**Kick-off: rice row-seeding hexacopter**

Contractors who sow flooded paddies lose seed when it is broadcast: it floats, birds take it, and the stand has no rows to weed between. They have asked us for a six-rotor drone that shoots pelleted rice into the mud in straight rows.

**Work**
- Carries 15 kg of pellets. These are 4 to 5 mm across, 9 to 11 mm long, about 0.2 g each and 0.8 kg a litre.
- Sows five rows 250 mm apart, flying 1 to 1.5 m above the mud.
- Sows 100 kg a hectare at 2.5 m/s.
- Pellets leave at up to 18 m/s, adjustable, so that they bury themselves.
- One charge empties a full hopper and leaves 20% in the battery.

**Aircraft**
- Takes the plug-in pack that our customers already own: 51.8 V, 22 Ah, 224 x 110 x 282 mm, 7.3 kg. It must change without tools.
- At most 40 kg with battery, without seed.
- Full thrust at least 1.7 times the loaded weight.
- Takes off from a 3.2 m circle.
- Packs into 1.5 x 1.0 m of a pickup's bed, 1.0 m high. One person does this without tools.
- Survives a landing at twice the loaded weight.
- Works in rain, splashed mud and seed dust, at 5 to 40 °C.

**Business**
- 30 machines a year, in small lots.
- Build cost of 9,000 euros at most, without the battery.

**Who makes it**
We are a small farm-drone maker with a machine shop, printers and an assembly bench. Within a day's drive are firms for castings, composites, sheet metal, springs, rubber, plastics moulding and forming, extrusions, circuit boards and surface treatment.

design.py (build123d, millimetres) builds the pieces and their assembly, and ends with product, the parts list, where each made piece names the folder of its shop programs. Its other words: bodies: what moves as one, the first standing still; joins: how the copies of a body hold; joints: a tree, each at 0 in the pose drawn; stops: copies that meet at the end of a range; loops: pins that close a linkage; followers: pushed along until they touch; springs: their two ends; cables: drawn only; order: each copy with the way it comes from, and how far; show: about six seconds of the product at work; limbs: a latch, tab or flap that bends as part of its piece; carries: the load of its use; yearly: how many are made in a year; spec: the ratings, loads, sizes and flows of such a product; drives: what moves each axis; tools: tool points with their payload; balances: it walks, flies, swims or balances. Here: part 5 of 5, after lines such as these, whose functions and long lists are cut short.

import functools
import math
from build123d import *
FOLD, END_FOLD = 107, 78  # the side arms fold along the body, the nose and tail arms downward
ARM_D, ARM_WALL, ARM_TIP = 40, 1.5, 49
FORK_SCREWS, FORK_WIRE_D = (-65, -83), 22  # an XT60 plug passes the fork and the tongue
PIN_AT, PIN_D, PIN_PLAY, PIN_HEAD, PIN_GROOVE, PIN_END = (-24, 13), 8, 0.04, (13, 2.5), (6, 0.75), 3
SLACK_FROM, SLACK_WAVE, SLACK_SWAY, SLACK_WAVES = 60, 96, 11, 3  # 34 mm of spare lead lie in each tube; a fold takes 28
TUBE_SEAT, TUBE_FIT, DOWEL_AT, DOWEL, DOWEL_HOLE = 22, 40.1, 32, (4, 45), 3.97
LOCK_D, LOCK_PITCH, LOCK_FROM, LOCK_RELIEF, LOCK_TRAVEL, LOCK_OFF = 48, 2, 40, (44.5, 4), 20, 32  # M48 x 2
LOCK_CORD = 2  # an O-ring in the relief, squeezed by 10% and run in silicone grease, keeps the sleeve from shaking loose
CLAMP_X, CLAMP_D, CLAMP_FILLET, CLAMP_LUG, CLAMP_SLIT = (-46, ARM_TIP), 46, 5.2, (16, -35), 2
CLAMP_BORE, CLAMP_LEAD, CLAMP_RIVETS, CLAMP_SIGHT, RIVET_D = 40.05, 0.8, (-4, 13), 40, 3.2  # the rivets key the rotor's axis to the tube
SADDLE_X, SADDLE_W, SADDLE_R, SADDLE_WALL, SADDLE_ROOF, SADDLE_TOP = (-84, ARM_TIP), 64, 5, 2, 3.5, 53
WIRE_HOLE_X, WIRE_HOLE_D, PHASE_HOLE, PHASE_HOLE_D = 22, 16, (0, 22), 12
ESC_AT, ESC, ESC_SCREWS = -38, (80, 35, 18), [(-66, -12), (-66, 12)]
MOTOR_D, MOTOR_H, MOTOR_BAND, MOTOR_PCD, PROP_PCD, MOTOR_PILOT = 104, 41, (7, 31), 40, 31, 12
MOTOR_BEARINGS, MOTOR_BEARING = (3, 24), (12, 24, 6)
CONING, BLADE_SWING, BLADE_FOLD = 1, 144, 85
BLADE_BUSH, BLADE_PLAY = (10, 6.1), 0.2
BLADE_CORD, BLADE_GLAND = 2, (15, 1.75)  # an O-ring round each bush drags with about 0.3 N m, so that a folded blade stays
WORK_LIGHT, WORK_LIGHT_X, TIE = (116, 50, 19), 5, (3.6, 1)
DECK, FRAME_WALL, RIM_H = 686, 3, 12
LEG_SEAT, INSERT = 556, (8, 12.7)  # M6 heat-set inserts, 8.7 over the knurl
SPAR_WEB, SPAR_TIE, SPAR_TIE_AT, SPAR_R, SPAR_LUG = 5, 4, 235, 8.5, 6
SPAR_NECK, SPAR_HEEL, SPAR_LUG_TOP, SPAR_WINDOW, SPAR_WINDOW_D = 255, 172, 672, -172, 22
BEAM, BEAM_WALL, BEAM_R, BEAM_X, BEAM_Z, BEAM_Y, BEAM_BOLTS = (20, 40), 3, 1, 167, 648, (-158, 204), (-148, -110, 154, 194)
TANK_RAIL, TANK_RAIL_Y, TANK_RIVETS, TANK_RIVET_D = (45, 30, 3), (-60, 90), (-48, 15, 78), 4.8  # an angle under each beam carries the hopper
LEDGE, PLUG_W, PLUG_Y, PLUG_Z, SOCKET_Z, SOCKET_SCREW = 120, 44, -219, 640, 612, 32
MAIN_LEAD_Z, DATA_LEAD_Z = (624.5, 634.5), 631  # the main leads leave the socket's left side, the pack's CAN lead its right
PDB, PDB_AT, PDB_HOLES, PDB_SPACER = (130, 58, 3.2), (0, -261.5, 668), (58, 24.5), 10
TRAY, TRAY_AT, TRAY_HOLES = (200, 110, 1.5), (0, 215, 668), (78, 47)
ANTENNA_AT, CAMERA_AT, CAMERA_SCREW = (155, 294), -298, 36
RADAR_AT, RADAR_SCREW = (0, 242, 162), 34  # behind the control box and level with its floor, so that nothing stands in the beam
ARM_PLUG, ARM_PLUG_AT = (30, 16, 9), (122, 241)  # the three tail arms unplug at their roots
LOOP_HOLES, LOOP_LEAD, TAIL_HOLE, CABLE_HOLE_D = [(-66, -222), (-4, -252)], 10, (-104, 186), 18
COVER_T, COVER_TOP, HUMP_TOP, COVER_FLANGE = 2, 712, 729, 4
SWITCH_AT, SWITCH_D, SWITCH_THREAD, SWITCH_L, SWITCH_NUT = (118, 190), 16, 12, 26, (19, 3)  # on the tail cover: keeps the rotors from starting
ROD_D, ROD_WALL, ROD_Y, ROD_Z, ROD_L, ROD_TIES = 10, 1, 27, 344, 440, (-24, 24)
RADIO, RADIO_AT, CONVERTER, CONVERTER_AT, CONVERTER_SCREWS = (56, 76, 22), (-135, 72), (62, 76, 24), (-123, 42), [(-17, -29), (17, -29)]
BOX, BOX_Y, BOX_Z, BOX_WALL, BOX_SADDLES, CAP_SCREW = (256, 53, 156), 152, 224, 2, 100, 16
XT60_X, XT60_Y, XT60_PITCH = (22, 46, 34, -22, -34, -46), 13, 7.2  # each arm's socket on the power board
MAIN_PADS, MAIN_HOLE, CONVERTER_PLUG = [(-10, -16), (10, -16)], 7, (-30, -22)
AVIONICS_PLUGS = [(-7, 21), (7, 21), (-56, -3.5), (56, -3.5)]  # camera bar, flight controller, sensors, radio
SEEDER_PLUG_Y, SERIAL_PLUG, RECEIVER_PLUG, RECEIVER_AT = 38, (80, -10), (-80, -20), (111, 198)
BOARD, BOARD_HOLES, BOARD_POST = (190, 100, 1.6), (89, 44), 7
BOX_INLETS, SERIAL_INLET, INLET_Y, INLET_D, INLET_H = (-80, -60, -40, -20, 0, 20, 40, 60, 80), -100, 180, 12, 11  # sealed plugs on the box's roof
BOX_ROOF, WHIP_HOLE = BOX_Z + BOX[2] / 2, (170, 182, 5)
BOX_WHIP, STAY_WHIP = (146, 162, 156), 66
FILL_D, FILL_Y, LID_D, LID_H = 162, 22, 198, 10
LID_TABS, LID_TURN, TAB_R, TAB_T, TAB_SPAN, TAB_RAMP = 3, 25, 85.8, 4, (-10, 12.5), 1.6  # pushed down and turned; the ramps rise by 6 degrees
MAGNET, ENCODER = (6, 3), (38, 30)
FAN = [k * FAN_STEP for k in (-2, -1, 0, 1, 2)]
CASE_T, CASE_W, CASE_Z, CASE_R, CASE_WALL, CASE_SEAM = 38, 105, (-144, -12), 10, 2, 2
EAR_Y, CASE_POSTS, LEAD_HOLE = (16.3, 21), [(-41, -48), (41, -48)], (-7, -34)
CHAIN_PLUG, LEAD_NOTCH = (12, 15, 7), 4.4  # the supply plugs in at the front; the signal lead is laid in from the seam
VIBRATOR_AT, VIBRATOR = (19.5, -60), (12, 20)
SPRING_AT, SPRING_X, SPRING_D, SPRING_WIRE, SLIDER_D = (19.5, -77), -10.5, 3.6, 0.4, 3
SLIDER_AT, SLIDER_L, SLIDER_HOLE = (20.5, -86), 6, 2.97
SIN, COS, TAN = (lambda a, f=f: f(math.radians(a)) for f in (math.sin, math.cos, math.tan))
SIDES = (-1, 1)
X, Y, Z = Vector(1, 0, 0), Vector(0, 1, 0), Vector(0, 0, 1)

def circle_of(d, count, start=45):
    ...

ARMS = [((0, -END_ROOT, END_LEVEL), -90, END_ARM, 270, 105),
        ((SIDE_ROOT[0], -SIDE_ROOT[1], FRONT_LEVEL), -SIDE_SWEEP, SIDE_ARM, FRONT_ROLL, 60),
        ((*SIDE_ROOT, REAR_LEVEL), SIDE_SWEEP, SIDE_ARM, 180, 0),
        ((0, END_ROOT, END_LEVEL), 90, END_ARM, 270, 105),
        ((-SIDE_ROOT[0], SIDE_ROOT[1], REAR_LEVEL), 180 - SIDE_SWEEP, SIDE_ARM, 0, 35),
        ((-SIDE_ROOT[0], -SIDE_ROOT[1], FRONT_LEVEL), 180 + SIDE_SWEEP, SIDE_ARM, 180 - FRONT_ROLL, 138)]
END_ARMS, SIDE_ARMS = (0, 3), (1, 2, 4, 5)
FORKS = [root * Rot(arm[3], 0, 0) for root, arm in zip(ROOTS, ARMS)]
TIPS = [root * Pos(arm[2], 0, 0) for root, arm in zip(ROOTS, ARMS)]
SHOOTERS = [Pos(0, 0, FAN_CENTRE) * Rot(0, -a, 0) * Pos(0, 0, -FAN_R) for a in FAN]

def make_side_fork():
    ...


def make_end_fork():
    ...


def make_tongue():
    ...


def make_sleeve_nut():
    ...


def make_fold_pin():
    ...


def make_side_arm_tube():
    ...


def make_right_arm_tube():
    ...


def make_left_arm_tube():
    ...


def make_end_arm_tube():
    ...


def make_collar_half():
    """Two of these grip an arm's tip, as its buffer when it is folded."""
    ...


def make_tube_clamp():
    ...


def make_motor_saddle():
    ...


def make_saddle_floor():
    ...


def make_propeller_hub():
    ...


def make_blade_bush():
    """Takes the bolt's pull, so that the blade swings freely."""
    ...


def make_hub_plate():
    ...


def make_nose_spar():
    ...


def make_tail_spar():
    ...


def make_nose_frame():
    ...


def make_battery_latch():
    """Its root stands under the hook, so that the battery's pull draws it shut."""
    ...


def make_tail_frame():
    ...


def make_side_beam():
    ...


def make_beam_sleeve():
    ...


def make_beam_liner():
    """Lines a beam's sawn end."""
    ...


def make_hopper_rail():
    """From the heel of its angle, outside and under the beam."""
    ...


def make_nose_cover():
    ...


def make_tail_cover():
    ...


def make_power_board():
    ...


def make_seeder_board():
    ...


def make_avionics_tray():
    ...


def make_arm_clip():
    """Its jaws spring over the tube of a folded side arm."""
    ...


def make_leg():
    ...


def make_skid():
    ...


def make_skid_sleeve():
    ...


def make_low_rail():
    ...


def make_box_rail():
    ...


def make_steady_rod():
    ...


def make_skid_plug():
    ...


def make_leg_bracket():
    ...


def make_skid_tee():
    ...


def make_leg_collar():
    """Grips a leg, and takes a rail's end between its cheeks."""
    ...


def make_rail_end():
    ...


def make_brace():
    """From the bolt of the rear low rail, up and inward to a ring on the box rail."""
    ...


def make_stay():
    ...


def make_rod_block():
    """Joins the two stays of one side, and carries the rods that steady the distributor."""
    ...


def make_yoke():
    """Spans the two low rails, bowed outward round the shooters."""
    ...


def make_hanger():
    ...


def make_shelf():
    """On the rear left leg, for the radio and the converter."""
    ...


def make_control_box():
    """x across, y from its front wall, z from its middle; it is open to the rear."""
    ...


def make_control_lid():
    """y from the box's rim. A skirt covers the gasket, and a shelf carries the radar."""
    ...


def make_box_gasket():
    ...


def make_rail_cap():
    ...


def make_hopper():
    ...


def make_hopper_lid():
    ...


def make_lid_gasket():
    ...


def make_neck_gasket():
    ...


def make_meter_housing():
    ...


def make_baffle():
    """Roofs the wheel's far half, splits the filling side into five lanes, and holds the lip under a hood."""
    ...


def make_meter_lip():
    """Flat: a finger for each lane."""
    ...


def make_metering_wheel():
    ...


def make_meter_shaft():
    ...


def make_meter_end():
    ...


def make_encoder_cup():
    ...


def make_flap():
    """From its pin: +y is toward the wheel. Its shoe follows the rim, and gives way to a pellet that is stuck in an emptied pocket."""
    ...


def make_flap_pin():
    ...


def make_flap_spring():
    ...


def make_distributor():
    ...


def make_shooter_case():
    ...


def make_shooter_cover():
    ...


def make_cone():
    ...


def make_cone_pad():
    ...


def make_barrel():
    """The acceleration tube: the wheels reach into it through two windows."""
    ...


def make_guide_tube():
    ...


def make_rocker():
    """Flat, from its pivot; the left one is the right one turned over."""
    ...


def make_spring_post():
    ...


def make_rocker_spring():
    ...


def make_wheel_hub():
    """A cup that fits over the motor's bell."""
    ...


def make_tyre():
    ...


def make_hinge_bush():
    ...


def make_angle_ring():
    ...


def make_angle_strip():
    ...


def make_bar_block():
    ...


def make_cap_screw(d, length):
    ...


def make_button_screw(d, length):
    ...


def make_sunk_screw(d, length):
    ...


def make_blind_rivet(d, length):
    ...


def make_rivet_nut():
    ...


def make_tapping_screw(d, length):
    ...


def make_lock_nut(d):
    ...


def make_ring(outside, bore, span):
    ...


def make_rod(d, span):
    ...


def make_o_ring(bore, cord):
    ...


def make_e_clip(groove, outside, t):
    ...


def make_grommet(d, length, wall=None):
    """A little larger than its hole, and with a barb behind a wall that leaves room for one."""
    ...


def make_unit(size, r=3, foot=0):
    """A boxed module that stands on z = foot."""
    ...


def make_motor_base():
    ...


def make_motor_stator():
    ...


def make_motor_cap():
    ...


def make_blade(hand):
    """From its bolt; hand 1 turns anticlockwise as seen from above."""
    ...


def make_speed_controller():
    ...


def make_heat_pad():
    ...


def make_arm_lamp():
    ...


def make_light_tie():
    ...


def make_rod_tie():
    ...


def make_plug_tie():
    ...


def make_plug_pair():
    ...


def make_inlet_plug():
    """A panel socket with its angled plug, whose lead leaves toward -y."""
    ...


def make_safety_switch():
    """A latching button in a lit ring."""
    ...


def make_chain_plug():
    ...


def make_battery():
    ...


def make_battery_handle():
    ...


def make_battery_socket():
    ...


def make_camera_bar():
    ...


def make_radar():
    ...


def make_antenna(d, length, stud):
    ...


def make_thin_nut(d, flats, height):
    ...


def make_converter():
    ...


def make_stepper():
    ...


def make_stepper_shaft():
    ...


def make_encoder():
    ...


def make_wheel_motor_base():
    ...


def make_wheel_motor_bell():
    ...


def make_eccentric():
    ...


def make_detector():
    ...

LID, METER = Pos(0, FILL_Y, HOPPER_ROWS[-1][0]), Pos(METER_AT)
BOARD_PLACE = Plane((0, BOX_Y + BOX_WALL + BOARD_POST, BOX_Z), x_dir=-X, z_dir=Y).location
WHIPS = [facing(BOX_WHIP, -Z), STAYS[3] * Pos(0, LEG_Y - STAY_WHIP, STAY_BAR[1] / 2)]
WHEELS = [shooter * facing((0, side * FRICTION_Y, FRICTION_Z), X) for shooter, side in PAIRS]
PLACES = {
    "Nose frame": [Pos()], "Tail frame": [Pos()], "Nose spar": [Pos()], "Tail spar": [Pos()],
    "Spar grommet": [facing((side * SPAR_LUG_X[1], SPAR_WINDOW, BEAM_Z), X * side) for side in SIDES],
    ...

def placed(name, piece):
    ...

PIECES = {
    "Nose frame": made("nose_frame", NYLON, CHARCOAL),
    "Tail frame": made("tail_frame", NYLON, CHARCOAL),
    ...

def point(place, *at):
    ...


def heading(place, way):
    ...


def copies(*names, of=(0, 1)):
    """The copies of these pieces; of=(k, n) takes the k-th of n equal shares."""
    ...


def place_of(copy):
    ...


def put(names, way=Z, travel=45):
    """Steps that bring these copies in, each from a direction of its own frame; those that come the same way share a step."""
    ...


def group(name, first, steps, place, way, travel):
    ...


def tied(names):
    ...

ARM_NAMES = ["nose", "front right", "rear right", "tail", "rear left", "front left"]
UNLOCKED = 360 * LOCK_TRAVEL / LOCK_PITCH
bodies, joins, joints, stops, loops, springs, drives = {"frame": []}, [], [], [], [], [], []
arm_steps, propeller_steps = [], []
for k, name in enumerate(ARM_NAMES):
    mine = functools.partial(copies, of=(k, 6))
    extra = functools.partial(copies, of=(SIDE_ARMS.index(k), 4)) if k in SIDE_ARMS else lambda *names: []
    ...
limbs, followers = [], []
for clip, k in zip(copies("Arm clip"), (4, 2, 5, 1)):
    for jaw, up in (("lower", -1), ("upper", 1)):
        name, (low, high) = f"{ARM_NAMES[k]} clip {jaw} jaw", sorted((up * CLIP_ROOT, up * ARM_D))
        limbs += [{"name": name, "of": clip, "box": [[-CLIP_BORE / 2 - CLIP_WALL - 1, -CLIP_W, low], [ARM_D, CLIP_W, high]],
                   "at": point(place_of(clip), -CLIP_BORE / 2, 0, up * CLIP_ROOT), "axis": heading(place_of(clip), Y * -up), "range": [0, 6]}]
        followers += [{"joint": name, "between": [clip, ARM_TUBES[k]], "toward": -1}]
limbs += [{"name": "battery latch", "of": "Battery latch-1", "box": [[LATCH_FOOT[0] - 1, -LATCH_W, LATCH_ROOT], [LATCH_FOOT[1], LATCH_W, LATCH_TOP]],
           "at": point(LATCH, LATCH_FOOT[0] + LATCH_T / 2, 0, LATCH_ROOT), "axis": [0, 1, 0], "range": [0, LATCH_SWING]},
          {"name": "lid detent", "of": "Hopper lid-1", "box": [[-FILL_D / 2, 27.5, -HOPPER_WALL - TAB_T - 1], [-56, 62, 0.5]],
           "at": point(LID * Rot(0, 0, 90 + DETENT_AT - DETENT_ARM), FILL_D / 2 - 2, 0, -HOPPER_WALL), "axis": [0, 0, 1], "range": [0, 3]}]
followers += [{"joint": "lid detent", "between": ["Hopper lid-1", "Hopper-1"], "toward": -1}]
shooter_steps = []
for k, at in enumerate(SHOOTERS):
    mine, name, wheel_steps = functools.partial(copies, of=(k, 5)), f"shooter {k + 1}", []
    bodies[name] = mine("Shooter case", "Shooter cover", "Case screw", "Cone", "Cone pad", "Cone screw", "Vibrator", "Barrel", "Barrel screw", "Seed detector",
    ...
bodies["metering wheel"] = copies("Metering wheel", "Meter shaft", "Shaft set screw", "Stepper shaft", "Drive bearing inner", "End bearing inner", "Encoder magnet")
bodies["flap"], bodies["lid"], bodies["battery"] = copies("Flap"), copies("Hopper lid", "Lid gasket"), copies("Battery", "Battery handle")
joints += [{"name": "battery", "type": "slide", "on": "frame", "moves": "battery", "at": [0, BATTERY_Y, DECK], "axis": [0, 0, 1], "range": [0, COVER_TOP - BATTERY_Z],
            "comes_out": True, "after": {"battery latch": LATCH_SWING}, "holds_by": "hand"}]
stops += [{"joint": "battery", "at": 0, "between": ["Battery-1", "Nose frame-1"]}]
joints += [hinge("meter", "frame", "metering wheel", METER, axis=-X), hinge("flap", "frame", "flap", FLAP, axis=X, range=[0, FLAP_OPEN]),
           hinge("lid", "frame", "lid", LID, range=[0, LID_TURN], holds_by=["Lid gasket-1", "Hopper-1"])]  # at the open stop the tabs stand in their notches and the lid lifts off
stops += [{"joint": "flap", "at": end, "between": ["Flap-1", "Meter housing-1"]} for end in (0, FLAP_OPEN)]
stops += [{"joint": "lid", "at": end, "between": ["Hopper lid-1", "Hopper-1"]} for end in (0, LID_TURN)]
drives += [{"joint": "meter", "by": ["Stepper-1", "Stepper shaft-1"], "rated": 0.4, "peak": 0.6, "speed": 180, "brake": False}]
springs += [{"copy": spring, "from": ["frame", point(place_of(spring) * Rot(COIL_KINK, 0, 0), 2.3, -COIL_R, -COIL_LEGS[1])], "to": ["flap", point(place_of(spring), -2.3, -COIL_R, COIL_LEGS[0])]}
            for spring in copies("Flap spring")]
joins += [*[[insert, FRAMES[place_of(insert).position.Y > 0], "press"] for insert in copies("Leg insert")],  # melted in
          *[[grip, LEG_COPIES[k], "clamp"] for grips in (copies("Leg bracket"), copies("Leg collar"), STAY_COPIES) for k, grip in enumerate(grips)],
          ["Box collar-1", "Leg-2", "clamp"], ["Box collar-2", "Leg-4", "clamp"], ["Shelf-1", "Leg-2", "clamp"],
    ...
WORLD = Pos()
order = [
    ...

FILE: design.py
    *put(copies("Steady rod"), Z, ROD_L), *tied(copies("Rod tie")), *shooter_steps,
    *put(copies("Angle strip"), travel=20), *put(copies("Ring bolt"), travel=20), *put(copies("Bar block"), X, 25), *put(copies("Strip screw"), travel=20),
    *put(copies("Hanger"), X, 20), *put(copies("Hanger bolt")), *put(copies("Bar screw")),
    *[{"put": [nut], "path": [heading(place_of(nut), Z * 14), [0, 0, -32], [0, -500, 0]]} for nut in copies("Hanger nut")],
    *group("control box", ["Control box-1"], [
        *put(copies("Inlet plug", "Inlet grommet")), {"put": copies("Inlet nut"), "path": [[0, 0, -20], [0, 60, 0]]}, *put(["Box gasket-1", "Seeder board-1", "Seeder receiver-1"], travel=60),
        *put(copies("Seeder board screw"), travel=60), *put(["Whip antenna-1"]), *put(["Antenna nut-3"], travel=20)], WORLD, Y, 40),
    *put(copies("Rail cap"), -Y, 20), *[{"put": [screw], "path": [[0, -32, 0], [4 * place_of(screw).position.X, 0, 0]]} for screw in copies("Cap screw")],
    *put(["Control lid-1"], Y), *put(copies("Lid screw")), *put(["Height radar-1"], -Z), *put(copies("Sensor screw", of=(1, 2))),
    *put(["Whip antenna-2"], travel=25), *put(["Antenna nut-4"], travel=15),
    *put(["Converter-1"], travel=4), *put(copies("Converter screw"), travel=15), *put(["Data radio-1"], -X, 60), *put(["Seeder plug-1"], Y, 15), *tied(["Plug tie-1"]),
    *arm_steps,
    *[step for plug in copies("Arm plug") for step in put([plug], travel=80)], *put(copies("Board spacer")),
    *put(copies("Power board", "Avionics tray"), travel=60), *put(copies("Power board screw", "Tray screw")),
    *put(copies("Flight controller", "Satellite receiver", "Control receiver")), *put(copies("Satellite antenna")), *put(["Antenna nut-1", "Antenna nut-2"], travel=15),
    *put(["Nose cover-1"], travel=50),
    *group("tail cover", ["Tail cover-1"], [*put(["Safety switch-1"]), *put(["Switch nut-1"], travel=40)], WORLD, Z, 50), *put(copies("Cover screw")), *propeller_steps,
    {"group": "lid", "steps": [{"put": ["Hopper lid-1"]}, *put(["Lid gasket-1"], -Z)]},
    {"put": ["@lid"], "turn": {"at": point(LID, 0, 0, 0), "axis": [0, 0, 1], "angle": LID_TURN}, "from": [0, 0, 1], "travel": 30},
    *put(copies("Battery", "Battery handle"), travel=260)]

# Supply rails
#   51.8 V, 150 A hovering with seed, 350 A in a burst: battery > socket > 4 AWG leads > power board > six XT60 sockets, 58 A each in a burst > 12 AWG pairs > speed controllers
#     > three 12 AWG phase leads > rotor motors. Each speed controller takes its command from the flight controller, and feeds its arm's lamp and work light with 12 V, 0.6 A.
#     The flight controller reads charge, current and temperature from the pack's CAN link, and the bus voltage from a divider on the power board; it warns, returns and lands by them.
#   12 V, 4 x 0.5 A: four regulators on the power board > camera bar, 4 W; flight controller, 5 W; its second input, for the radar and both receivers, 5 W; data radio, 6 W.
#     A coaxial lead takes the camera's video through the left beam to the data radio.
#   12 V, 25 A: power board, 8 A 400 V DC fuse > converter > seeder plug > seeder board. Behind a 15 A fuse one chain of leads feeds the five wheel controllers, and each of these
#     two wheel motors, 1.5 A each at most. Behind a 3 A fuse an A4988 drives the stepper, and five switches the vibrators, each through a resettable 0.5 A fuse of its own.
#   5 V, 0.5 A: a regulator on the seeder board > its controller, the seed detectors, angle sensor and seeder receiver. A shooter's signal lead has six cores: wheels, vibrator (2), detector (3).
#   Stop: the transmitter disarms the rotors and stops the meter; drawing the battery isolates everything. The safety switch keeps the flight controller from starting the rotors;
#     its lead has four cores: contact (2), ring (2). The contact is closed while they may start.
# Both boards are varnished. From the fork to the dowel an arm's leads run in a braided sleeve
RED, DARK = "#e2452c rubber", "black rubber"


def way(body, place, *points):
    return [(body, (place * Pos(p)).position) for p in points]


def fixed(*points, side=1):
    return [("frame", Vector(side * x, y, z)) for x, y, z in points]


def shifted(stations, by):
    return [(body, p + Vector(by)) for body, p in stations]


def cable(d, finish, stations):
    spots = [p for _, p in stations]
    legs = [(b - a).normalized() for a, b in zip(spots, spots[1:])]
    ahead = [(a + b).normalized() for a, b in zip(legs[:1] + legs, legs + legs[-1:])]
    return {"d": d, "finish": finish, "through": [[body, [round(v, 1) for v in p], [round(v, 3) for v in direction]] for (body, p), direction in zip(stations, ahead)]}


def off_power_board(x, y, run):
    """Up from a plug, and over in an arc into its run."""
    foot = Vector(PDB_AT) + (x, y, PDB[2])
    lean = (run[0][1] - foot).project_to_plane(Plane.XY).normalized()
    return [("frame", foot + lean * out + Z * up) for out, up in ((0, 0), (0, 13), (5, 26), (18, 32))] + run


def through_beam(side, dx, dz):
    """From beside the power board, through the spar's window and clear of the beam's sleeves, to the tail's bay."""
    x, y, z, low = BEAM_X + dx, SPAR_WINDOW - 1 - 0.8 * dx, BEAM_Z + dz, BEAM_Z + 0.35 * dz
    return fixed((84, -232, 694), (104, -222, 678), (123, -204, low + 10), (132, -183, low + 2), (146, y - 1, low), (157, y + 1.5, low), (x, y + 11, BEAM_Z + 0.7 * dz), (x, -147, z),
                 (x, -126, z), (x, 180, z), (x, 205, z), (x - 6, 221, z), side=side)


def through_arm(k, lane):
    """From the fork's mouth, round the tongue's hub, past the dowel and in slack waves up the tube, to the speed controller."""
    arm, level, (y, z) = f"{ARM_NAMES[k]} arm", 4.6 * lane, ((2.6 * lane, -1.5) if lane else (0, 3.5))
    waves = [(SLACK_FROM + SLACK_WAVE * j / 2, SLACK_SWAY * (-1) ** (j + 1), level) for j in range(2 * SLACK_WAVES + 1)]
    return [*way("frame", FORKS[k], *[(x, side, level) for x, side in ((-102, 0), (-80, 0), (-44, -2))[k in (1, 5):]]),
            *way(arm, FORKS[k], (PIN_AT[0], -3, level), (6, -7, level), (DOWEL_AT, -8, level), *waves, (waves[-1][0] + 40, -4, level), (waves[-1][0] + 70, -2, level)),
            *way(arm, TIPS[k], (-60, 2 * y, z - 4), (-4, y, z - 5), (WIRE_HOLE_X - 5 + z, y, z + 2), (WIRE_HOLE_X + 1 + z, y, 15), (WIRE_HOLE_X - 4 + z, y, 28), (ESC_AT + ESC[0] / 2, 2 * y, 36.5 + z))]


def into_inlet(x):
    """From behind the shooters to a plug on the box's roof."""
    return fixed((x, 138, BOX_ROOF + INLET_H), (x, INLET_Y - 20, BOX_ROOF + INLET_H))


def in_box(x):
    """From an inlet's socket to the plug below it on the board."""
    z = BOX_Z + SEEDER_PLUG_Y
    return fixed((x, INLET_Y, BOX_ROOF - 9), (x, INLET_Y + 4, z + 17), (x, INLET_Y - 2, z + 4), (x, BOX_Y + BOX_WALL + BOARD_POST + BOARD[2], z))


def off_flight_controller(x, end=-1):
    """Down through a slot of the tray."""
    return fixed((x, TRAY_AT[1] + end * 24, 680), (x, TRAY_AT[1] + end * 36, 677), (x, TRAY_AT[1] + end * 42, 665), (x, TRAY_AT[1] + end * 40, 654))


def in_shooter(k, side, *points):
    return way(f"shooter {k + 1}", SHOOTERS[k], *[(x, side * y, z) for x, y, z in points])


def off_chain_plug(k, dx):
    face = -CASE_W / 2 - CHAIN_PLUG[2]
    return in_shooter(k, 1, (LEAD_HOLE[0] + dx, face, LEAD_HOLE[1]), (LEAD_HOLE[0] + 2 * dx, face - 10, LEAD_HOLE[1]))


def arm_plug(k, end, pole):
    """A lead's place at the outer (1) or the inner (-1) end of a tail arm's plug."""
    plug = PLACES["Arm plug"][k - 2]
    return way("frame", plug, (math.copysign(ARM_PLUG[0] / 2, plug.position.X) * end, pole * XT60_PITCH / 2, ARM_PLUG[2] / 2))


TAIL_OUTLET = fixed((-104, 190, 585), (*TAIL_HOLE, LEG_SEAT), (-110, 180, 536))
cables = []
for k, name in enumerate(ARM_NAMES):
    side, arm = (1 if k < 4 else -1), f"{name} arm"
    for pole, finish in ((1, RED), (-1, DARK)):
        feed = functools.partial(off_power_board, XT60_X[k], XT60_Y + pole * XT60_PITCH / 2)
        if k == 0:
            run = feed(shifted(fixed((60, -252, 699), (76, -254, 680), (64, -256, 657), (34, -258, 645), (8, -262, 636)), Y * 2.5 * pole))
        elif k in (1, 5):
            run = feed(shifted(fixed((80, -236, 696), (98, -226, 676), (116, -218, 658), (133, -212, 651), side=side), Z * 2.5 * pole))
        else:
            cables += [cable(4.5, finish, feed(through_beam(side, 2.5 * pole, 13 if k == 3 else 8) + shifted(fixed((151, 236, 638 if k == 3 else 630), side=side), Y * 3 * pole) + arm_plug(k, 1, pole)))]
            run = arm_plug(k, -1, pole) + shifted(fixed((70, 243, 636), (30, 248, 636), (7, 261, 632)) if k == 3 else fixed((92, 236, 628), (84, 218, 620), (92, 200, 604), (110, 198, 595), side=side), Z * 2.5 * pole)
        cables += [cable(4.5, finish, run + through_arm(k, pole))]
    if k in (0, 1, 5):
        run = off_flight_controller(side * (8 + 4 * k)) + fixed((80, 205, 645), (140, 226, 641), side=side) + through_beam(side, (-3, 0)[k > 0], -9)[:2:-1]
        run += fixed((122, -204, 648), (104, -222, 664), (76, -234, 664), (44, -248, 659), (14, -258, 642)) if k == 0 else fixed((124, -194, 644), (125, -205, 647), (134, -209, 649), side=side)
    else:
        run = off_flight_controller(0, 1) + fixed((0, 264, 642)) if k == 3 else off_flight_controller(side * 32) + fixed((80, 186, 612), side=side)
    cables += [cable(2.5, DARK, run + through_arm(k, 0)),
               cable(3.2, DARK, way(arm, TIPS[k], (ESC_AT + ESC[0] / 2, -12, 32), (15, -8, 32), (WIRE_HOLE_X + 3, -3.5, 21), (32, -2, 6), (ARM_TIP - 4, 0, 0)))]
    for x, y in circle_of(4.8, 3, 90):
        cables += [cable(4, DARK, way(arm, TIPS[k], (-24, ESC[1] / 2, 33 - 2 * x), (-15, PHASE_HOLE[1] + y + 1, 34 - 2 * x), (x - 3, PHASE_HOLE[1] + y, 41 - x), (x, PHASE_HOLE[1] + y, 49), (x, PHASE_HOLE[1] + y, SADDLE_TOP + 1)))]
    if k in SIDE_ARMS:
        cables += [cable(3.2, DARK, way(arm, TIPS[k], (ARM_TIP + 10, 8, -28), (ARM_TIP + 3, 17, -28), (ARM_TIP - 9, 20, -29), (ARM_TIP - 21, 20, CLAMP_LUG[1])))]
for (x, y), pole, finish, dip, z in zip(MAIN_PADS, SIDES, (RED, DARK), (519, 531), MAIN_LEAD_Z[::-1]):
    down, up = (Vector(hole) + X * 5.5 * pole for hole in LOOP_HOLES)
    r = -down.X - 30
    bend = [(-30 - r * SIN(a), PLUG_Y - 1 - a / 45, z - r + r * COS(a)) for a in (0, 45, 90)]
    loop = [down + (up - down) * (1 - COS(a)) / 2 + Z * (dip + (up - down).length * (1 - SIN(a)) / 2) for a in range(0, 181, 45)]
    cables += [cable(LOOP_LEAD, finish, fixed((-PLUG_W / 2 - 2, PLUG_Y - 1, z), (-36, PLUG_Y - 1, z - 0.6), *bend[1:], down + Z * 577, *loop, up + Z * 582, (1.4 * x, PDB_AT[1] + y + 8, 632), (x, PDB_AT[1] + y, PDB_AT[2])))]
cables += [
    cable(3, DARK, off_power_board(*AVIONICS_PLUGS[1], through_beam(1, 3, -14)) + fixed((142, 227, 642), (80, 207, 645), (36, 184, 645)) + off_flight_controller(22)[::-1]),
    cable(3, DARK, fixed((PLUG_W / 2 + 2, PLUG_Y, DATA_LEAD_Z), (48, PLUG_Y, DATA_LEAD_Z), (100, PLUG_Y, DATA_LEAD_Z + 2), (122, -205, 638)) + through_beam(1, -1, -14)[3:]
          + fixed((142, 224, 645), (80, 203, 645), (42, 182, 645)) + off_flight_controller(27)[::-1]),
    cable(3, DARK, off_power_board(*AVIONICS_PLUGS[2], through_beam(-1, -3, -14)) + fixed((-140, 226, 640), (-80, 209, 643), (-20, 184, 645)) + off_flight_controller(-6)[::-1]),
    cable(3, DARK, off_power_board(*AVIONICS_PLUGS[0], fixed((-52, -258, 703), (-75, -262, 682), (-62, -264, 654), (-34, -266, 630), (-16, -270, 602), (0, CAMERA_AT + 25, 580), (0, CAMERA_AT + 18, 572), (0, CAMERA_AT + 10, 570)))),
    cable(2.5, DARK, fixed((-4, CAMERA_AT + 10, 570), (-4, CAMERA_AT + 18, 572), (-4, CAMERA_AT + 25, 580), (-16, -266, 603), (-34, -260, 630), (-58, -252, 656), (-76, -234, 664), (-104, -222, 664), (-122, -204, 648))
          + through_beam(-1, -3, -9)[3:] + fixed((-140, 224, 644), (-114, 216, 628)) + shifted(TAIL_OUTLET, (-3.5, 3.5, 0)) + fixed((-128, 152, 512), (-140, 110, 490))),
    cable(5, DARK, off_power_board(*CONVERTER_PLUG, through_beam(-1, 0, 13)) + fixed((-142, 226, 655), (-114, 216, 634)) + TAIL_OUTLET + fixed((-112, 150, 490), (-112, 104, 462), (-112, 80, 460))),
    cable(3, DARK, off_power_board(*AVIONICS_PLUGS[3], through_beam(-1, 3, -14)) + fixed((-142, 228, 638), (-110, 212, 632)) + shifted(TAIL_OUTLET, (0, 4.5, 0)) + fixed((-122, 152, 510), (-132, 110, 490))),
    cable(6, DARK, fixed((-134, 80, 456), (-138, 98, 460), (-149, 113, 462), (-165, 119, 459))),
    cable(3, DARK, off_flight_controller(-20) + fixed((-90, 186, 610)) + shifted(TAIL_OUTLET, (-5, 0, 0)) + fixed((-124, 150, 484), (-140, 120, 466), (-160, 119, 458))),
    cable(3, DARK, off_flight_controller(0) + fixed((-80, 182, 612)) + shifted(TAIL_OUTLET, (0, -4.5, 0)) + fixed((-120, 146, 482), (-138, 117, 464), (-157, 117, 457))),
    cable(5.5, DARK, fixed((-173, 119, 430), (-178, 116, 400), (-168, 112, 360), (-120, 108, 322)) + into_inlet(BOX_INLETS[0])),
    cable(3, DARK, fixed((-166, 119, 428), (-171, 116, 398), (-160, 114, 356), (-122, 116, 320)) + into_inlet(SERIAL_INLET)),
    cable(3, DARK, fixed((-161, 119, 426), (-165, 118, 396), (-154, 126, 352), (-130, 172, 324), (-108, 213, 302), (-64, 214, 200), (-48, 222, 160), (-27, 226, RADAR_AT[2] - 9))),
    cable(3, DARK, off_flight_controller(-12) + fixed((-84, 186, 610)) + shifted(TAIL_OUTLET, (5, 0, 0)) + fixed((-116, 150, 504), (-124, 110, 488))),
    cable(2.5, DARK, fixed((-107, 100, 488), (-80, 118, 494), (80, 122, 494), (150, 112, 440), (186, 76, 372)) + way("frame", WHIPS[1], (0, 0, -19))),
    cable(3, DARK, fixed((36, 215, 678), (46, 215, 678))), cable(3, DARK, fixed((-36, 215, 678), (-50, 215, 678))),
    cable(2.5, DARK, fixed((17, 191, 680), (18, 183, 686), (34, 178, 688), (62, 178, 686), (88, 181, 681), (106, 186, 675), (*SWITCH_AT, COVER_TOP - SWITCH_L))),
    cable(2.5, DARK, fixed((*ANTENNA_AT, DECK - 11), (150, 294, 665), (132, 288, 664), (128, 270, 664), (124, 246, 668), (106, 226, 678), (90, 218, 678))),
    cable(2.5, DARK, fixed((*ANTENNA_AT, DECK - 11), (150, 294, 665), (132, 288, 664), (128, 270, 664), (124, 246, 668), (96, 240, 692), (-40, 252, 694), (-62, 243, 680), side=-1)),
    cable(2.4, DARK, fixed((BOX_WHIP[0], BOX_WHIP[1], BOX_WHIP[2] + 19), (140, *WHIP_HOLE[:2]), (131, *WHIP_HOLE[:2]), (123, *WHIP_HOLE[:2]), (114, 167, 184), (RECEIVER_AT[0], 163, RECEIVER_AT[1] - 10))),
    cable(3, DARK, fixed((RECEIVER_AT[0], 163, RECEIVER_AT[1]), (106, 178, RECEIVER_AT[1]), (93, 184, RECEIVER_AT[1]), (83, 181, RECEIVER_AT[1])) + way("frame", BOARD_PLACE, (*RECEIVER_PLUG, 12), (*RECEIVER_PLUG, BOARD[2]))),
    cable(3, DARK, in_box(SERIAL_INLET)[:1] + fixed((SERIAL_INLET, 184, 260), (-92, 188, 228)) + way("frame", BOARD_PLACE, (*SERIAL_PLUG, 14), (*SERIAL_PLUG, BOARD[2]))),
    *[cable(4, DARK, in_box(x)) for x in BOX_INLETS],
    cable(5, DARK, fixed((115, -16, 420), (120, -30, 417), (136, -35, 407), (152, -14, 390), (156, 24, 370), (130, 80, 330)) + into_inlet(BOX_INLETS[8])),
    cable(4, DARK, fixed((-92, 11, 420), (-114, 12, 420), (-124, 26, 420), (-124, 44, 418), (-90, 90, 370), (20, 112, 322)) + into_inlet(BOX_INLETS[7])),
    cable(4.5, DARK, into_inlet(BOX_INLETS[1])[::-1] + fixed((-100, 96, 312), (-140, 30, 306), (-140, -40, 300), (-126, -78, 280)) + off_chain_plug(0, -2.5)[::-1])]
for k in range(len(FAN)):
    cables += [cable(4, DARK, into_inlet(BOX_INLETS[2 + k])[::-1] + in_shooter(k, 1, (LEAD_HOLE[0], 84, -24), (LEAD_HOLE[0], CASE_W / 2 + 4, LEAD_HOLE[1]), (LEAD_HOLE[0], CASE_W / 2 - 6, LEAD_HOLE[1]), (-13, 30, -37), (-14.5, 0, -41), (-13.5, -14, -45))),
               cable(4, DARK, in_shooter(k, 1, (LEAD_HOLE[0], 6 - CASE_W / 2, LEAD_HOLE[1]), (-9, -37, -36), (-11, -30, -42))),
               cable(1.6, RED, in_shooter(k, 1, (-10, -22, -44), (8, -18, -41), (14, 0, -38), (9, 17, -34), (3, VIBRATOR_AT[0], VIBRATOR_AT[1] + VIBRATOR[1]))),
               cable(2, DARK, in_shooter(k, 1, (-10, -24, -62), (2, -20, -74), (4, -11, -85)))]
    for j, side, start in ((2 * k, -1, [(-12, -28, -69)]), (2 * k + 1, 1, [(-13.5, -14, -62), (-14, 10, -64), (-11, 32, -66)])):
        cables += [cable(2.5, DARK, in_shooter(k, 1, *start) + in_shooter(k, side, (-8.5, 39, -82), (-8.5, 38, -97)) + way(f"rocker {j + 1}", SHOOTERS[k], (-10, side * 29, -103)))]
    if k:
        cables += [cable(4.5, DARK, off_chain_plug(k - 1, 2.5) + in_shooter(k - 1, 1, (17, -82, -38)) + off_chain_plug(k, -2.5)[::-1])]


def at_work(turns):
    """Rotors, meter, friction wheels and vibrators, all running."""
    return {**{f"{name} rotor": 360 * turns * (1 if k % 2 else -1) for k, name in enumerate(ARM_NAMES)}, "meter": 45 * turns,
            **{f"wheel {j + 1}": 720 * turns for j in range(len(WHEELS))}, **{f"vibrator {k + 1}": 720 * turns for k in range(len(FAN))}}


def blades_folded(*arms):
    """Along their arms, and a little away from the body."""
    return {f"{ARM_NAMES[k]} blade {j + 1}": side * BLADE_FOLD + (0, 7, -14, 0, 14, -7)[k] for k in arms for j, side in enumerate(SIDES)}


def seed_passes(swing):
    return {f"rocker {j + 1}": swing for j in range(len(WHEELS))}


if __name__ == "__main__":
    assembly = Compound(children=[
        *placed("Nose frame", make_nose_frame()),  # Nose frame
        *placed("Tail frame", make_tail_frame()),  # Tail frame
        *placed("Nose spar", make_nose_spar()),  # Nose spar
        *placed("Tail spar", make_tail_spar()),  # Tail spar
        *placed("Spar grommet", make_grommet(SPAR_WINDOW_D, SPAR_LUG + 1.5)),  # Spar grommet
        *placed("Side beam", make_side_beam()),  # Side beam
        *placed("Beam liner", make_beam_liner()),  # Beam liner
        *placed("Beam sleeve", make_beam_sleeve()),  # Beam sleeve
        *placed("Beam bolt", make_button_screw(5, 40)),  # Beam bolt
        *placed("Beam washer", make_ring(15, 5.3, (0, 1.2))),  # Beam washer
        *placed("Beam nut", make_lock_nut(5)),  # Beam nut
        *placed("Hopper rail", make_hopper_rail()),  # Hopper rail
        *placed("Rail rivet", make_blind_rivet(TANK_RIVET_D, 12)),  # Rail rivet
        *placed("Nose cover", make_nose_cover()),  # Nose cover
        *placed("Tail cover", make_tail_cover()),  # Tail cover
        *placed("Cover screw", make_tapping_screw(3.5, 13)),  # Cover screw
        *placed("Safety switch", make_safety_switch()),  # Safety switch
        *placed("Switch nut", make_thin_nut(SWITCH_D, *SWITCH_NUT)),  # Switch nut
        *placed("Arm clip", make_arm_clip()),  # Arm clip
        *placed("Clip screw", make_tapping_screw(3.5, 13)),  # Clip screw
        *placed("Power board", make_power_board()),  # Power board
        *placed("Board spacer", make_ring(6, 3.2, (0, PDB_SPACER))),  # Board spacer
        *placed("Power board screw", make_button_screw(3, 20)),  # Power board screw
        *placed("Avionics tray", make_avionics_tray()),  # Avionics tray
        *placed("Tray screw", make_tapping_screw(2.9, 9.5)),  # Tray screw
        *placed("Flight controller", make_unit((72, 48, 20))),  # Flight controller
        *placed("Satellite receiver", make_unit((44, 56, 16))),  # Satellite receiver
        *placed("Control receiver", make_unit((36, 52, 14))),  # Control receiver
        *placed("Satellite antenna", make_antenna(22, 58, 11)),  # Satellite antenna
        *placed("Whip antenna", make_antenna(12, 58, 19)),  # Whip antenna
        *placed("Antenna nut", make_thin_nut(6, 10, 3.2)),  # Antenna nut
        *placed("Camera bar", make_camera_bar()),  # Camera bar
        *placed("Height radar", make_radar()),  # Height radar
        *placed("Sensor screw", make_tapping_screw(3.5, 13)),  # Sensor screw
        *placed("Battery", make_battery()),  # Battery
        *placed("Battery handle", make_battery_handle()),  # Battery handle
        *placed("Battery socket", make_battery_socket()),  # Battery socket
        *placed("Socket screw", make_tapping_screw(3.5, 13)),  # Socket screw
        *placed("Battery latch", make_battery_latch()),  # Battery latch
        *placed("Latch screw", make_tapping_screw(3.5, 16)),  # Latch screw
        *placed("Arm plug", make_unit(ARM_PLUG, 2)),  # Arm plug
        *placed("Side fork", make_side_fork()),  # Side fork
        *placed("End fork", make_end_fork()),  # End fork
        *placed("Fork screw", make_sunk_screw(5, 14)),  # Fork screw
        *placed("Fold grommet", make_grommet(FORK_WIRE_D, 7.5)),  # Fold grommet
        *placed("Tongue", make_tongue()),  # Tongue
        *placed("Lock ring", make_o_ring(LOCK_RELIEF[0], LOCK_CORD)),  # Lock ring
        *placed("Sleeve nut", make_sleeve_nut()),  # Sleeve nut
        *placed("Fold pin", make_fold_pin()),  # Fold pin
        *placed("Fold clip", make_e_clip(6, 12, 0.7)),  # Fold clip
        *placed("Tube dowel", make_rod(DOWEL[0], (0, DOWEL[1]))),  # Tube dowel
        *placed("End arm tube", make_end_arm_tube()),  # End arm tube
        *placed("Side arm tube", make_side_arm_tube()),  # Side arm tube
        *placed("Right arm tube", make_right_arm_tube()),  # Right arm tube
        *placed("Left arm tube", make_left_arm_tube()),  # Left arm tube
        *placed("Collar half", make_collar_half()),  # Collar half
        *placed("Collar screw", make_tapping_screw(3.5, 16)),  # Collar screw
        *placed("Tube clamp", make_tube_clamp()),  # Tube clamp
        *placed("Clamp screw", make_cap_screw(4, 16)),  # Clamp screw
        *placed("Clamp rivet", make_blind_rivet(RIVET_D, 8)),  # Clamp rivet
        *placed("Phase grommet", make_grommet(PHASE_HOLE_D, SADDLE_ROOF)),  # Phase grommet
        *placed("Heat pad", make_heat_pad()),  # Heat pad
        *placed("Saddle floor", make_saddle_floor()),  # Saddle floor
        *placed("Arm bush", make_grommet(WIRE_HOLE_D, 3.8)),  # Arm bush
        *placed("Motor saddle", make_motor_saddle()),  # Motor saddle
        *placed("Saddle screw", make_cap_screw(3, 14)),  # Saddle screw
        *placed("Speed controller", make_speed_controller()),  # Speed controller
        *placed("Controller screw", make_button_screw(3, 6)),  # Controller screw
        *placed("Motor base", make_motor_base()),  # Motor base
        *placed("Motor stator", make_motor_stator()),  # Motor stator
        *placed("Motor bearing", make_ring(MOTOR_BEARING[1], MOTOR_BEARING[0] + 0.04, (0, MOTOR_BEARING[2]))),  # Motor bearing
        *placed("Motor cap", make_motor_cap()),  # Motor cap
        *placed("Magnet ring", make_ring(MOTOR_D, 93, MOTOR_BAND)),  # Magnet ring
        *placed("Motor screw", make_cap_screw(4, 10)),  # Motor screw
        *placed("Propeller hub", make_propeller_hub()),  # Propeller hub
        *placed("Hub screw", make_cap_screw(4, 12)),  # Hub screw
        *placed("Clockwise blade", make_blade(-1)),  # Clockwise blade
        *placed("Anticlockwise blade", make_blade(1)),  # Anticlockwise blade
        *placed("Blade bush", make_blade_bush()),  # Blade bush
        *placed("Blade ring", make_o_ring(BLADE_BUSH[0], BLADE_CORD)),  # Blade ring
        *placed("Hub plate", make_hub_plate()),  # Hub plate
        *placed("Blade bolt", make_button_screw(6, 25)),  # Blade bolt
        *placed("White lamp", make_arm_lamp()),  # White lamp
        *placed("Green lamp", make_arm_lamp()),  # Green lamp
        *placed("Red lamp", make_arm_lamp()),  # Red lamp
        *placed("Work light", make_unit(WORK_LIGHT)),  # Work light
        *placed("Light tie", make_light_tie()),  # Light tie
        *placed("Leg insert", make_ring(INSERT[0], 6, (-INSERT[1], 0))),  # Leg insert
        *placed("Leg bracket", make_leg_bracket()),  # Leg bracket
        *placed("Bracket washer", make_ring(12, 6.4, (0, 1.6))),  # Bracket washer
        *placed("Bracket bolt", make_cap_screw(6, 20)),  # Bracket bolt
        *placed("Leg", make_leg()),  # Leg
        *placed("Pinch screw", make_cap_screw(4, 25)),  # Pinch screw
        *placed("Pinch nut", make_lock_nut(4)),  # Pinch nut
        *placed("Skid tee", make_skid_tee()),  # Skid tee
        *placed("Tee bolt", make_cap_screw(4, 40)),  # Tee bolt
        *placed("Tee nut", make_lock_nut(4)),  # Tee nut
        *placed("Skid", make_skid()),  # Skid
        *placed("Skid sleeve", make_skid_sleeve()),  # Skid sleeve
        *placed("Skid plug", make_skid_plug()),  # Skid plug
        *placed("Leg collar", make_leg_collar()),  # Leg collar
        *placed("Box collar", make_leg_collar()),  # Box collar
        *placed("Rail end", make_rail_end()),  # Rail end
        *placed("Box rail end", make_rail_end()),  # Box rail end
        *placed("Rail bolt", make_cap_screw(5, 30)),  # Rail bolt
        *placed("Rail nut", make_lock_nut(5)),  # Rail nut
        *placed("Brace", make_brace()),  # Brace
        *placed("Low rail", make_low_rail()),  # Low rail
        *placed("Box rail", make_box_rail()),  # Box rail
        *placed("Green stay", make_stay()),  # Green stay
        *placed("Stay", make_stay()),  # Stay
        *placed("Rod block", make_rod_block()),  # Rod block
        *placed("Rod block screw", make_tapping_screw(3.5, 16)),  # Rod block screw
        *placed("Steady rod", make_steady_rod()),  # Steady rod
        *placed("Rod tie", make_rod_tie()),  # Rod tie
        *placed("Yoke", make_yoke()),  # Yoke
        *placed("Yoke screw", make_tapping_screw(3.5, 16)),  # Yoke screw
        *placed("Hanger", make_hanger()),  # Hanger
        *placed("Hanger bolt", make_cap_screw(4, 25)),  # Hanger bolt
        *placed("Hanger nut", make_lock_nut(4)),  # Hanger nut
        *placed("Shelf", make_shelf()),  # Shelf
        *placed("Data radio", make_unit(RADIO)),  # Data radio
        *placed("Converter", make_converter()),  # Converter
        *placed("Converter screw", make_button_screw(4, 10)),  # Converter screw
        *placed("Seeder plug", make_plug_pair()),  # Seeder plug
        *placed("Plug tie", make_plug_tie()),  # Plug tie
        *placed("Control box", make_control_box()),  # Control box
        *placed("Control lid", make_control_lid()),  # Control lid
        *placed("Box gasket", make_box_gasket()),  # Box gasket
        *placed("Lid screw", make_tapping_screw(3.5, 13)),  # Lid screw
        *placed("Seeder board", make_seeder_board()),  # Seeder board
        *placed("Seeder board screw", make_tapping_screw(2.9, 6.5)),  # Seeder board screw
        *placed("Seeder receiver", make_unit((20, 34, 9))),  # Seeder receiver
        *placed("Inlet plug", make_inlet_plug()),  # Inlet plug
        *placed("Inlet nut", make_thin_nut(INLET_D, 15, 3)),  # Inlet nut
        *placed("Inlet grommet", make_grommet(WHIP_HOLE[2], 4, BOX_WALL)),  # Inlet grommet
        *placed("Tail grommet", make_grommet(CABLE_HOLE_D, 5, FRAME_WALL)),  # Tail grommet
        *placed("Rail cap", make_rail_cap()),  # Rail cap
        *placed("Cap screw", make_tapping_screw(3.5, 16)),  # Cap screw
        *placed("Hopper", make_hopper()),  # Hopper
        *placed("Hopper lid", make_hopper_lid()),  # Hopper lid
        *placed("Lid gasket", make_lid_gasket()),  # Lid gasket
        *placed("Hopper bolt", make_button_screw(5, 14)),  # Hopper bolt
        *placed("Hopper washer", make_ring(15, 5.3, (0, 1.2))),  # Hopper washer
        *placed("Hopper nut", make_rivet_nut()),  # Hopper nut
        *placed("Bayonet lug", make_cap_screw(4, 10)),  # Bayonet lug
        *placed("Lug nut", make_lock_nut(4)),  # Lug nut
        *placed("Lock screw", make_tapping_screw(4.2, 19)),  # Lock screw
        *placed("Meter housing", make_meter_housing()),  # Meter housing
        *placed("Baffle", make_baffle()),  # Baffle
        *placed("Meter lip", make_meter_lip()),  # Meter lip
        *placed("Neck gasket", make_neck_gasket()),  # Neck gasket
        *placed("Metering wheel", make_metering_wheel()),  # Metering wheel
        *placed("Meter shaft", make_meter_shaft()),  # Meter shaft
        *placed("Shaft set screw", make_rod(3, (-3, 0))),  # Shaft set screw
        *placed("Drive bearing outer", make_ring(21, 15.3, (0, 5))),  # Drive bearing outer
        *placed("Drive bearing inner", make_ring(14.9, 12, (0, 5))),  # Drive bearing inner
        *placed("End bearing outer", make_ring(16, 11, (0, 5))),  # End bearing outer
        *placed("End bearing inner", make_ring(10.6, 8, (0, 5))),  # End bearing inner
        *placed("Stepper", make_stepper()),  # Stepper
        *placed("Stepper shaft", make_stepper_shaft()),  # Stepper shaft
        *placed("Stepper screw", make_cap_screw(3, 10)),  # Stepper screw
        *placed("Meter end", make_meter_end()),  # Meter end
        *placed("Encoder", make_encoder()),  # Encoder
        *placed("Encoder magnet", make_rod(MAGNET[0], (0, MAGNET[1]))),  # Encoder magnet
        *placed("Encoder screw", make_cap_screw(3, 10)),  # Encoder screw
        *placed("Encoder cup", make_encoder_cup()),  # Encoder cup
        *placed("End screw", make_tapping_screw(2.9, 13)),  # End screw
        *placed("Flap", make_flap()),  # Flap
        *placed("Flap spring", make_flap_spring()),  # Flap spring
        *placed("Flap pin", make_flap_pin()),  # Flap pin
        *placed("Flap clip", make_e_clip(2.3, 6, 0.6)),  # Flap clip
        *placed("Distributor", make_distributor()),  # Distributor
        *placed("Distributor screw", make_tapping_screw(3.5, 16)),  # Distributor screw
        *placed("Shooter case", make_shooter_case()),  # Shooter case
        *placed("Shooter cover", make_shooter_cover()),  # Shooter cover
        *placed("Case screw", make_tapping_screw(2.9, 9.5)),  # Case screw
        *placed("Hinge bush", make_hinge_bush()),  # Hinge bush
        *placed("Hinge screw", make_tapping_screw(3.5, 13)),  # Hinge screw
        *placed("Cone", make_cone()),  # Cone
        *placed("Cone pad", make_cone_pad()),  # Cone pad
        *placed("Cone screw", make_tapping_screw(2.9, 13)),  # Cone screw
        *placed("Vibrator", make_ring(VIBRATOR[0], 1.55, (0, VIBRATOR[1]))),  # Vibrator
        *placed("Eccentric", make_eccentric()),  # Eccentric
        *placed("Barrel", make_barrel()),  # Barrel
        *placed("Barrel screw", make_tapping_screw(2.9, 9.5)),  # Barrel screw
        *placed("Seed detector", make_detector()),  # Seed detector
        *placed("Guide tube", make_guide_tube()),  # Guide tube
        *placed("Guide screw", make_tapping_screw(2.9, 9.5)),  # Guide screw
        *placed("Wheel controller", make_unit((20, 30, 7), 2)),  # Wheel controller
        *placed("Chain plug", make_chain_plug()),  # Chain plug
        *placed("Rocker", make_rocker()),  # Rocker
        *placed("Pivot washer", make_ring(9, 3.2, (0, 0.8))),  # Pivot washer
        *placed("Pivot screw", make_tapping_screw(2.9, 6.5)),  # Pivot screw
        *placed("Spring post", make_spring_post()),  # Spring post
        *placed("Slider pin", make_rod(SLIDER_D, (0, SLIDER_L))),  # Slider pin
        *placed("Rocker spring", make_rocker_spring()),  # Rocker spring
        *placed("Wheel motor", make_wheel_motor_base()),  # Wheel motor
        *placed("Wheel motor bell", make_wheel_motor_bell()),  # Wheel motor bell
        *placed("Wheel motor screw", make_cap_screw(2, 5)),  # Wheel motor screw
        *placed("Wheel hub", make_wheel_hub()),  # Wheel hub
        *placed("Tyre", make_tyre()),  # Tyre
        *placed("Wheel screw", make_cap_screw(2, 5)),  # Wheel screw
        *placed("Angle ring", make_angle_ring()),  # Angle ring
        *placed("Ring bolt", make_cap_screw(4, 10)),  # Ring bolt
        *placed("Angle strip", make_angle_strip()),  # Angle strip
        *placed("Bar block", make_bar_block()),  # Bar block
        *placed("Strip screw", make_tapping_screw(2.9, 13)),  # Strip screw
        *placed("Bar screw", make_tapping_screw(4.2, 19)),  # Bar screw
    ])

product = {
    "name": "Rice row-seeding hexacopter", "yearly": 30, "balances": True,
    "pieces": PIECES, "bodies": bodies, "joins": joins, "joints": joints, "stops": stops, "loops": loops, "springs": springs, "drives": drives,
    "limbs": limbs, "followers": followers, "cables": cables, "order": order,
    "tools": [{"on": "Hopper-1", "at": [0, FILL_Y, 700], "payload_kg": 15}],
    "carries": [{"on": ["Hopper-1"], "newtons": 150}],
    "show": [{"move": {"fan 1": -3, "fan 2": -2, "fan 4": 2, "fan 5": 3}, "seconds": 0.4},
             {"move": {**at_work(3), **seed_passes(3)}, "seconds": 1.5, "steady": True},
             {"move": {**at_work(6), **seed_passes(0)}, "seconds": 1.5, "steady": True},
             {"move": {f"{name} {joint}": to for k, name in enumerate(ARM_NAMES)
                       for joint, to in (("lock", UNLOCKED), ("rotor", at_work(6)[f"{name} rotor"] + 90 - ARMS[k][4]))}, "seconds": 0.5},
             {"move": blades_folded(0, 1, 3, 5), "seconds": 0.4},
             {"move": {"nose fold": END_FOLD, "tail fold": END_FOLD, "front right fold": FOLD, "front left fold": FOLD}, "seconds": 0.8},
             {"move": blades_folded(2, 4), "seconds": 0.4},
             {"move": {"rear right fold": FOLD, "rear left fold": FOLD}, "seconds": 0.8}],
    "spec": {"grams": 35000, "volts": 51.8,
             "loads": [{"on": "Motor base-2", "newtons": 165, "way": [0, 0, 1]}],  # a rotor's full thrust
             "mates": [["Meter housing-1", "NEMA 17"]]},
}
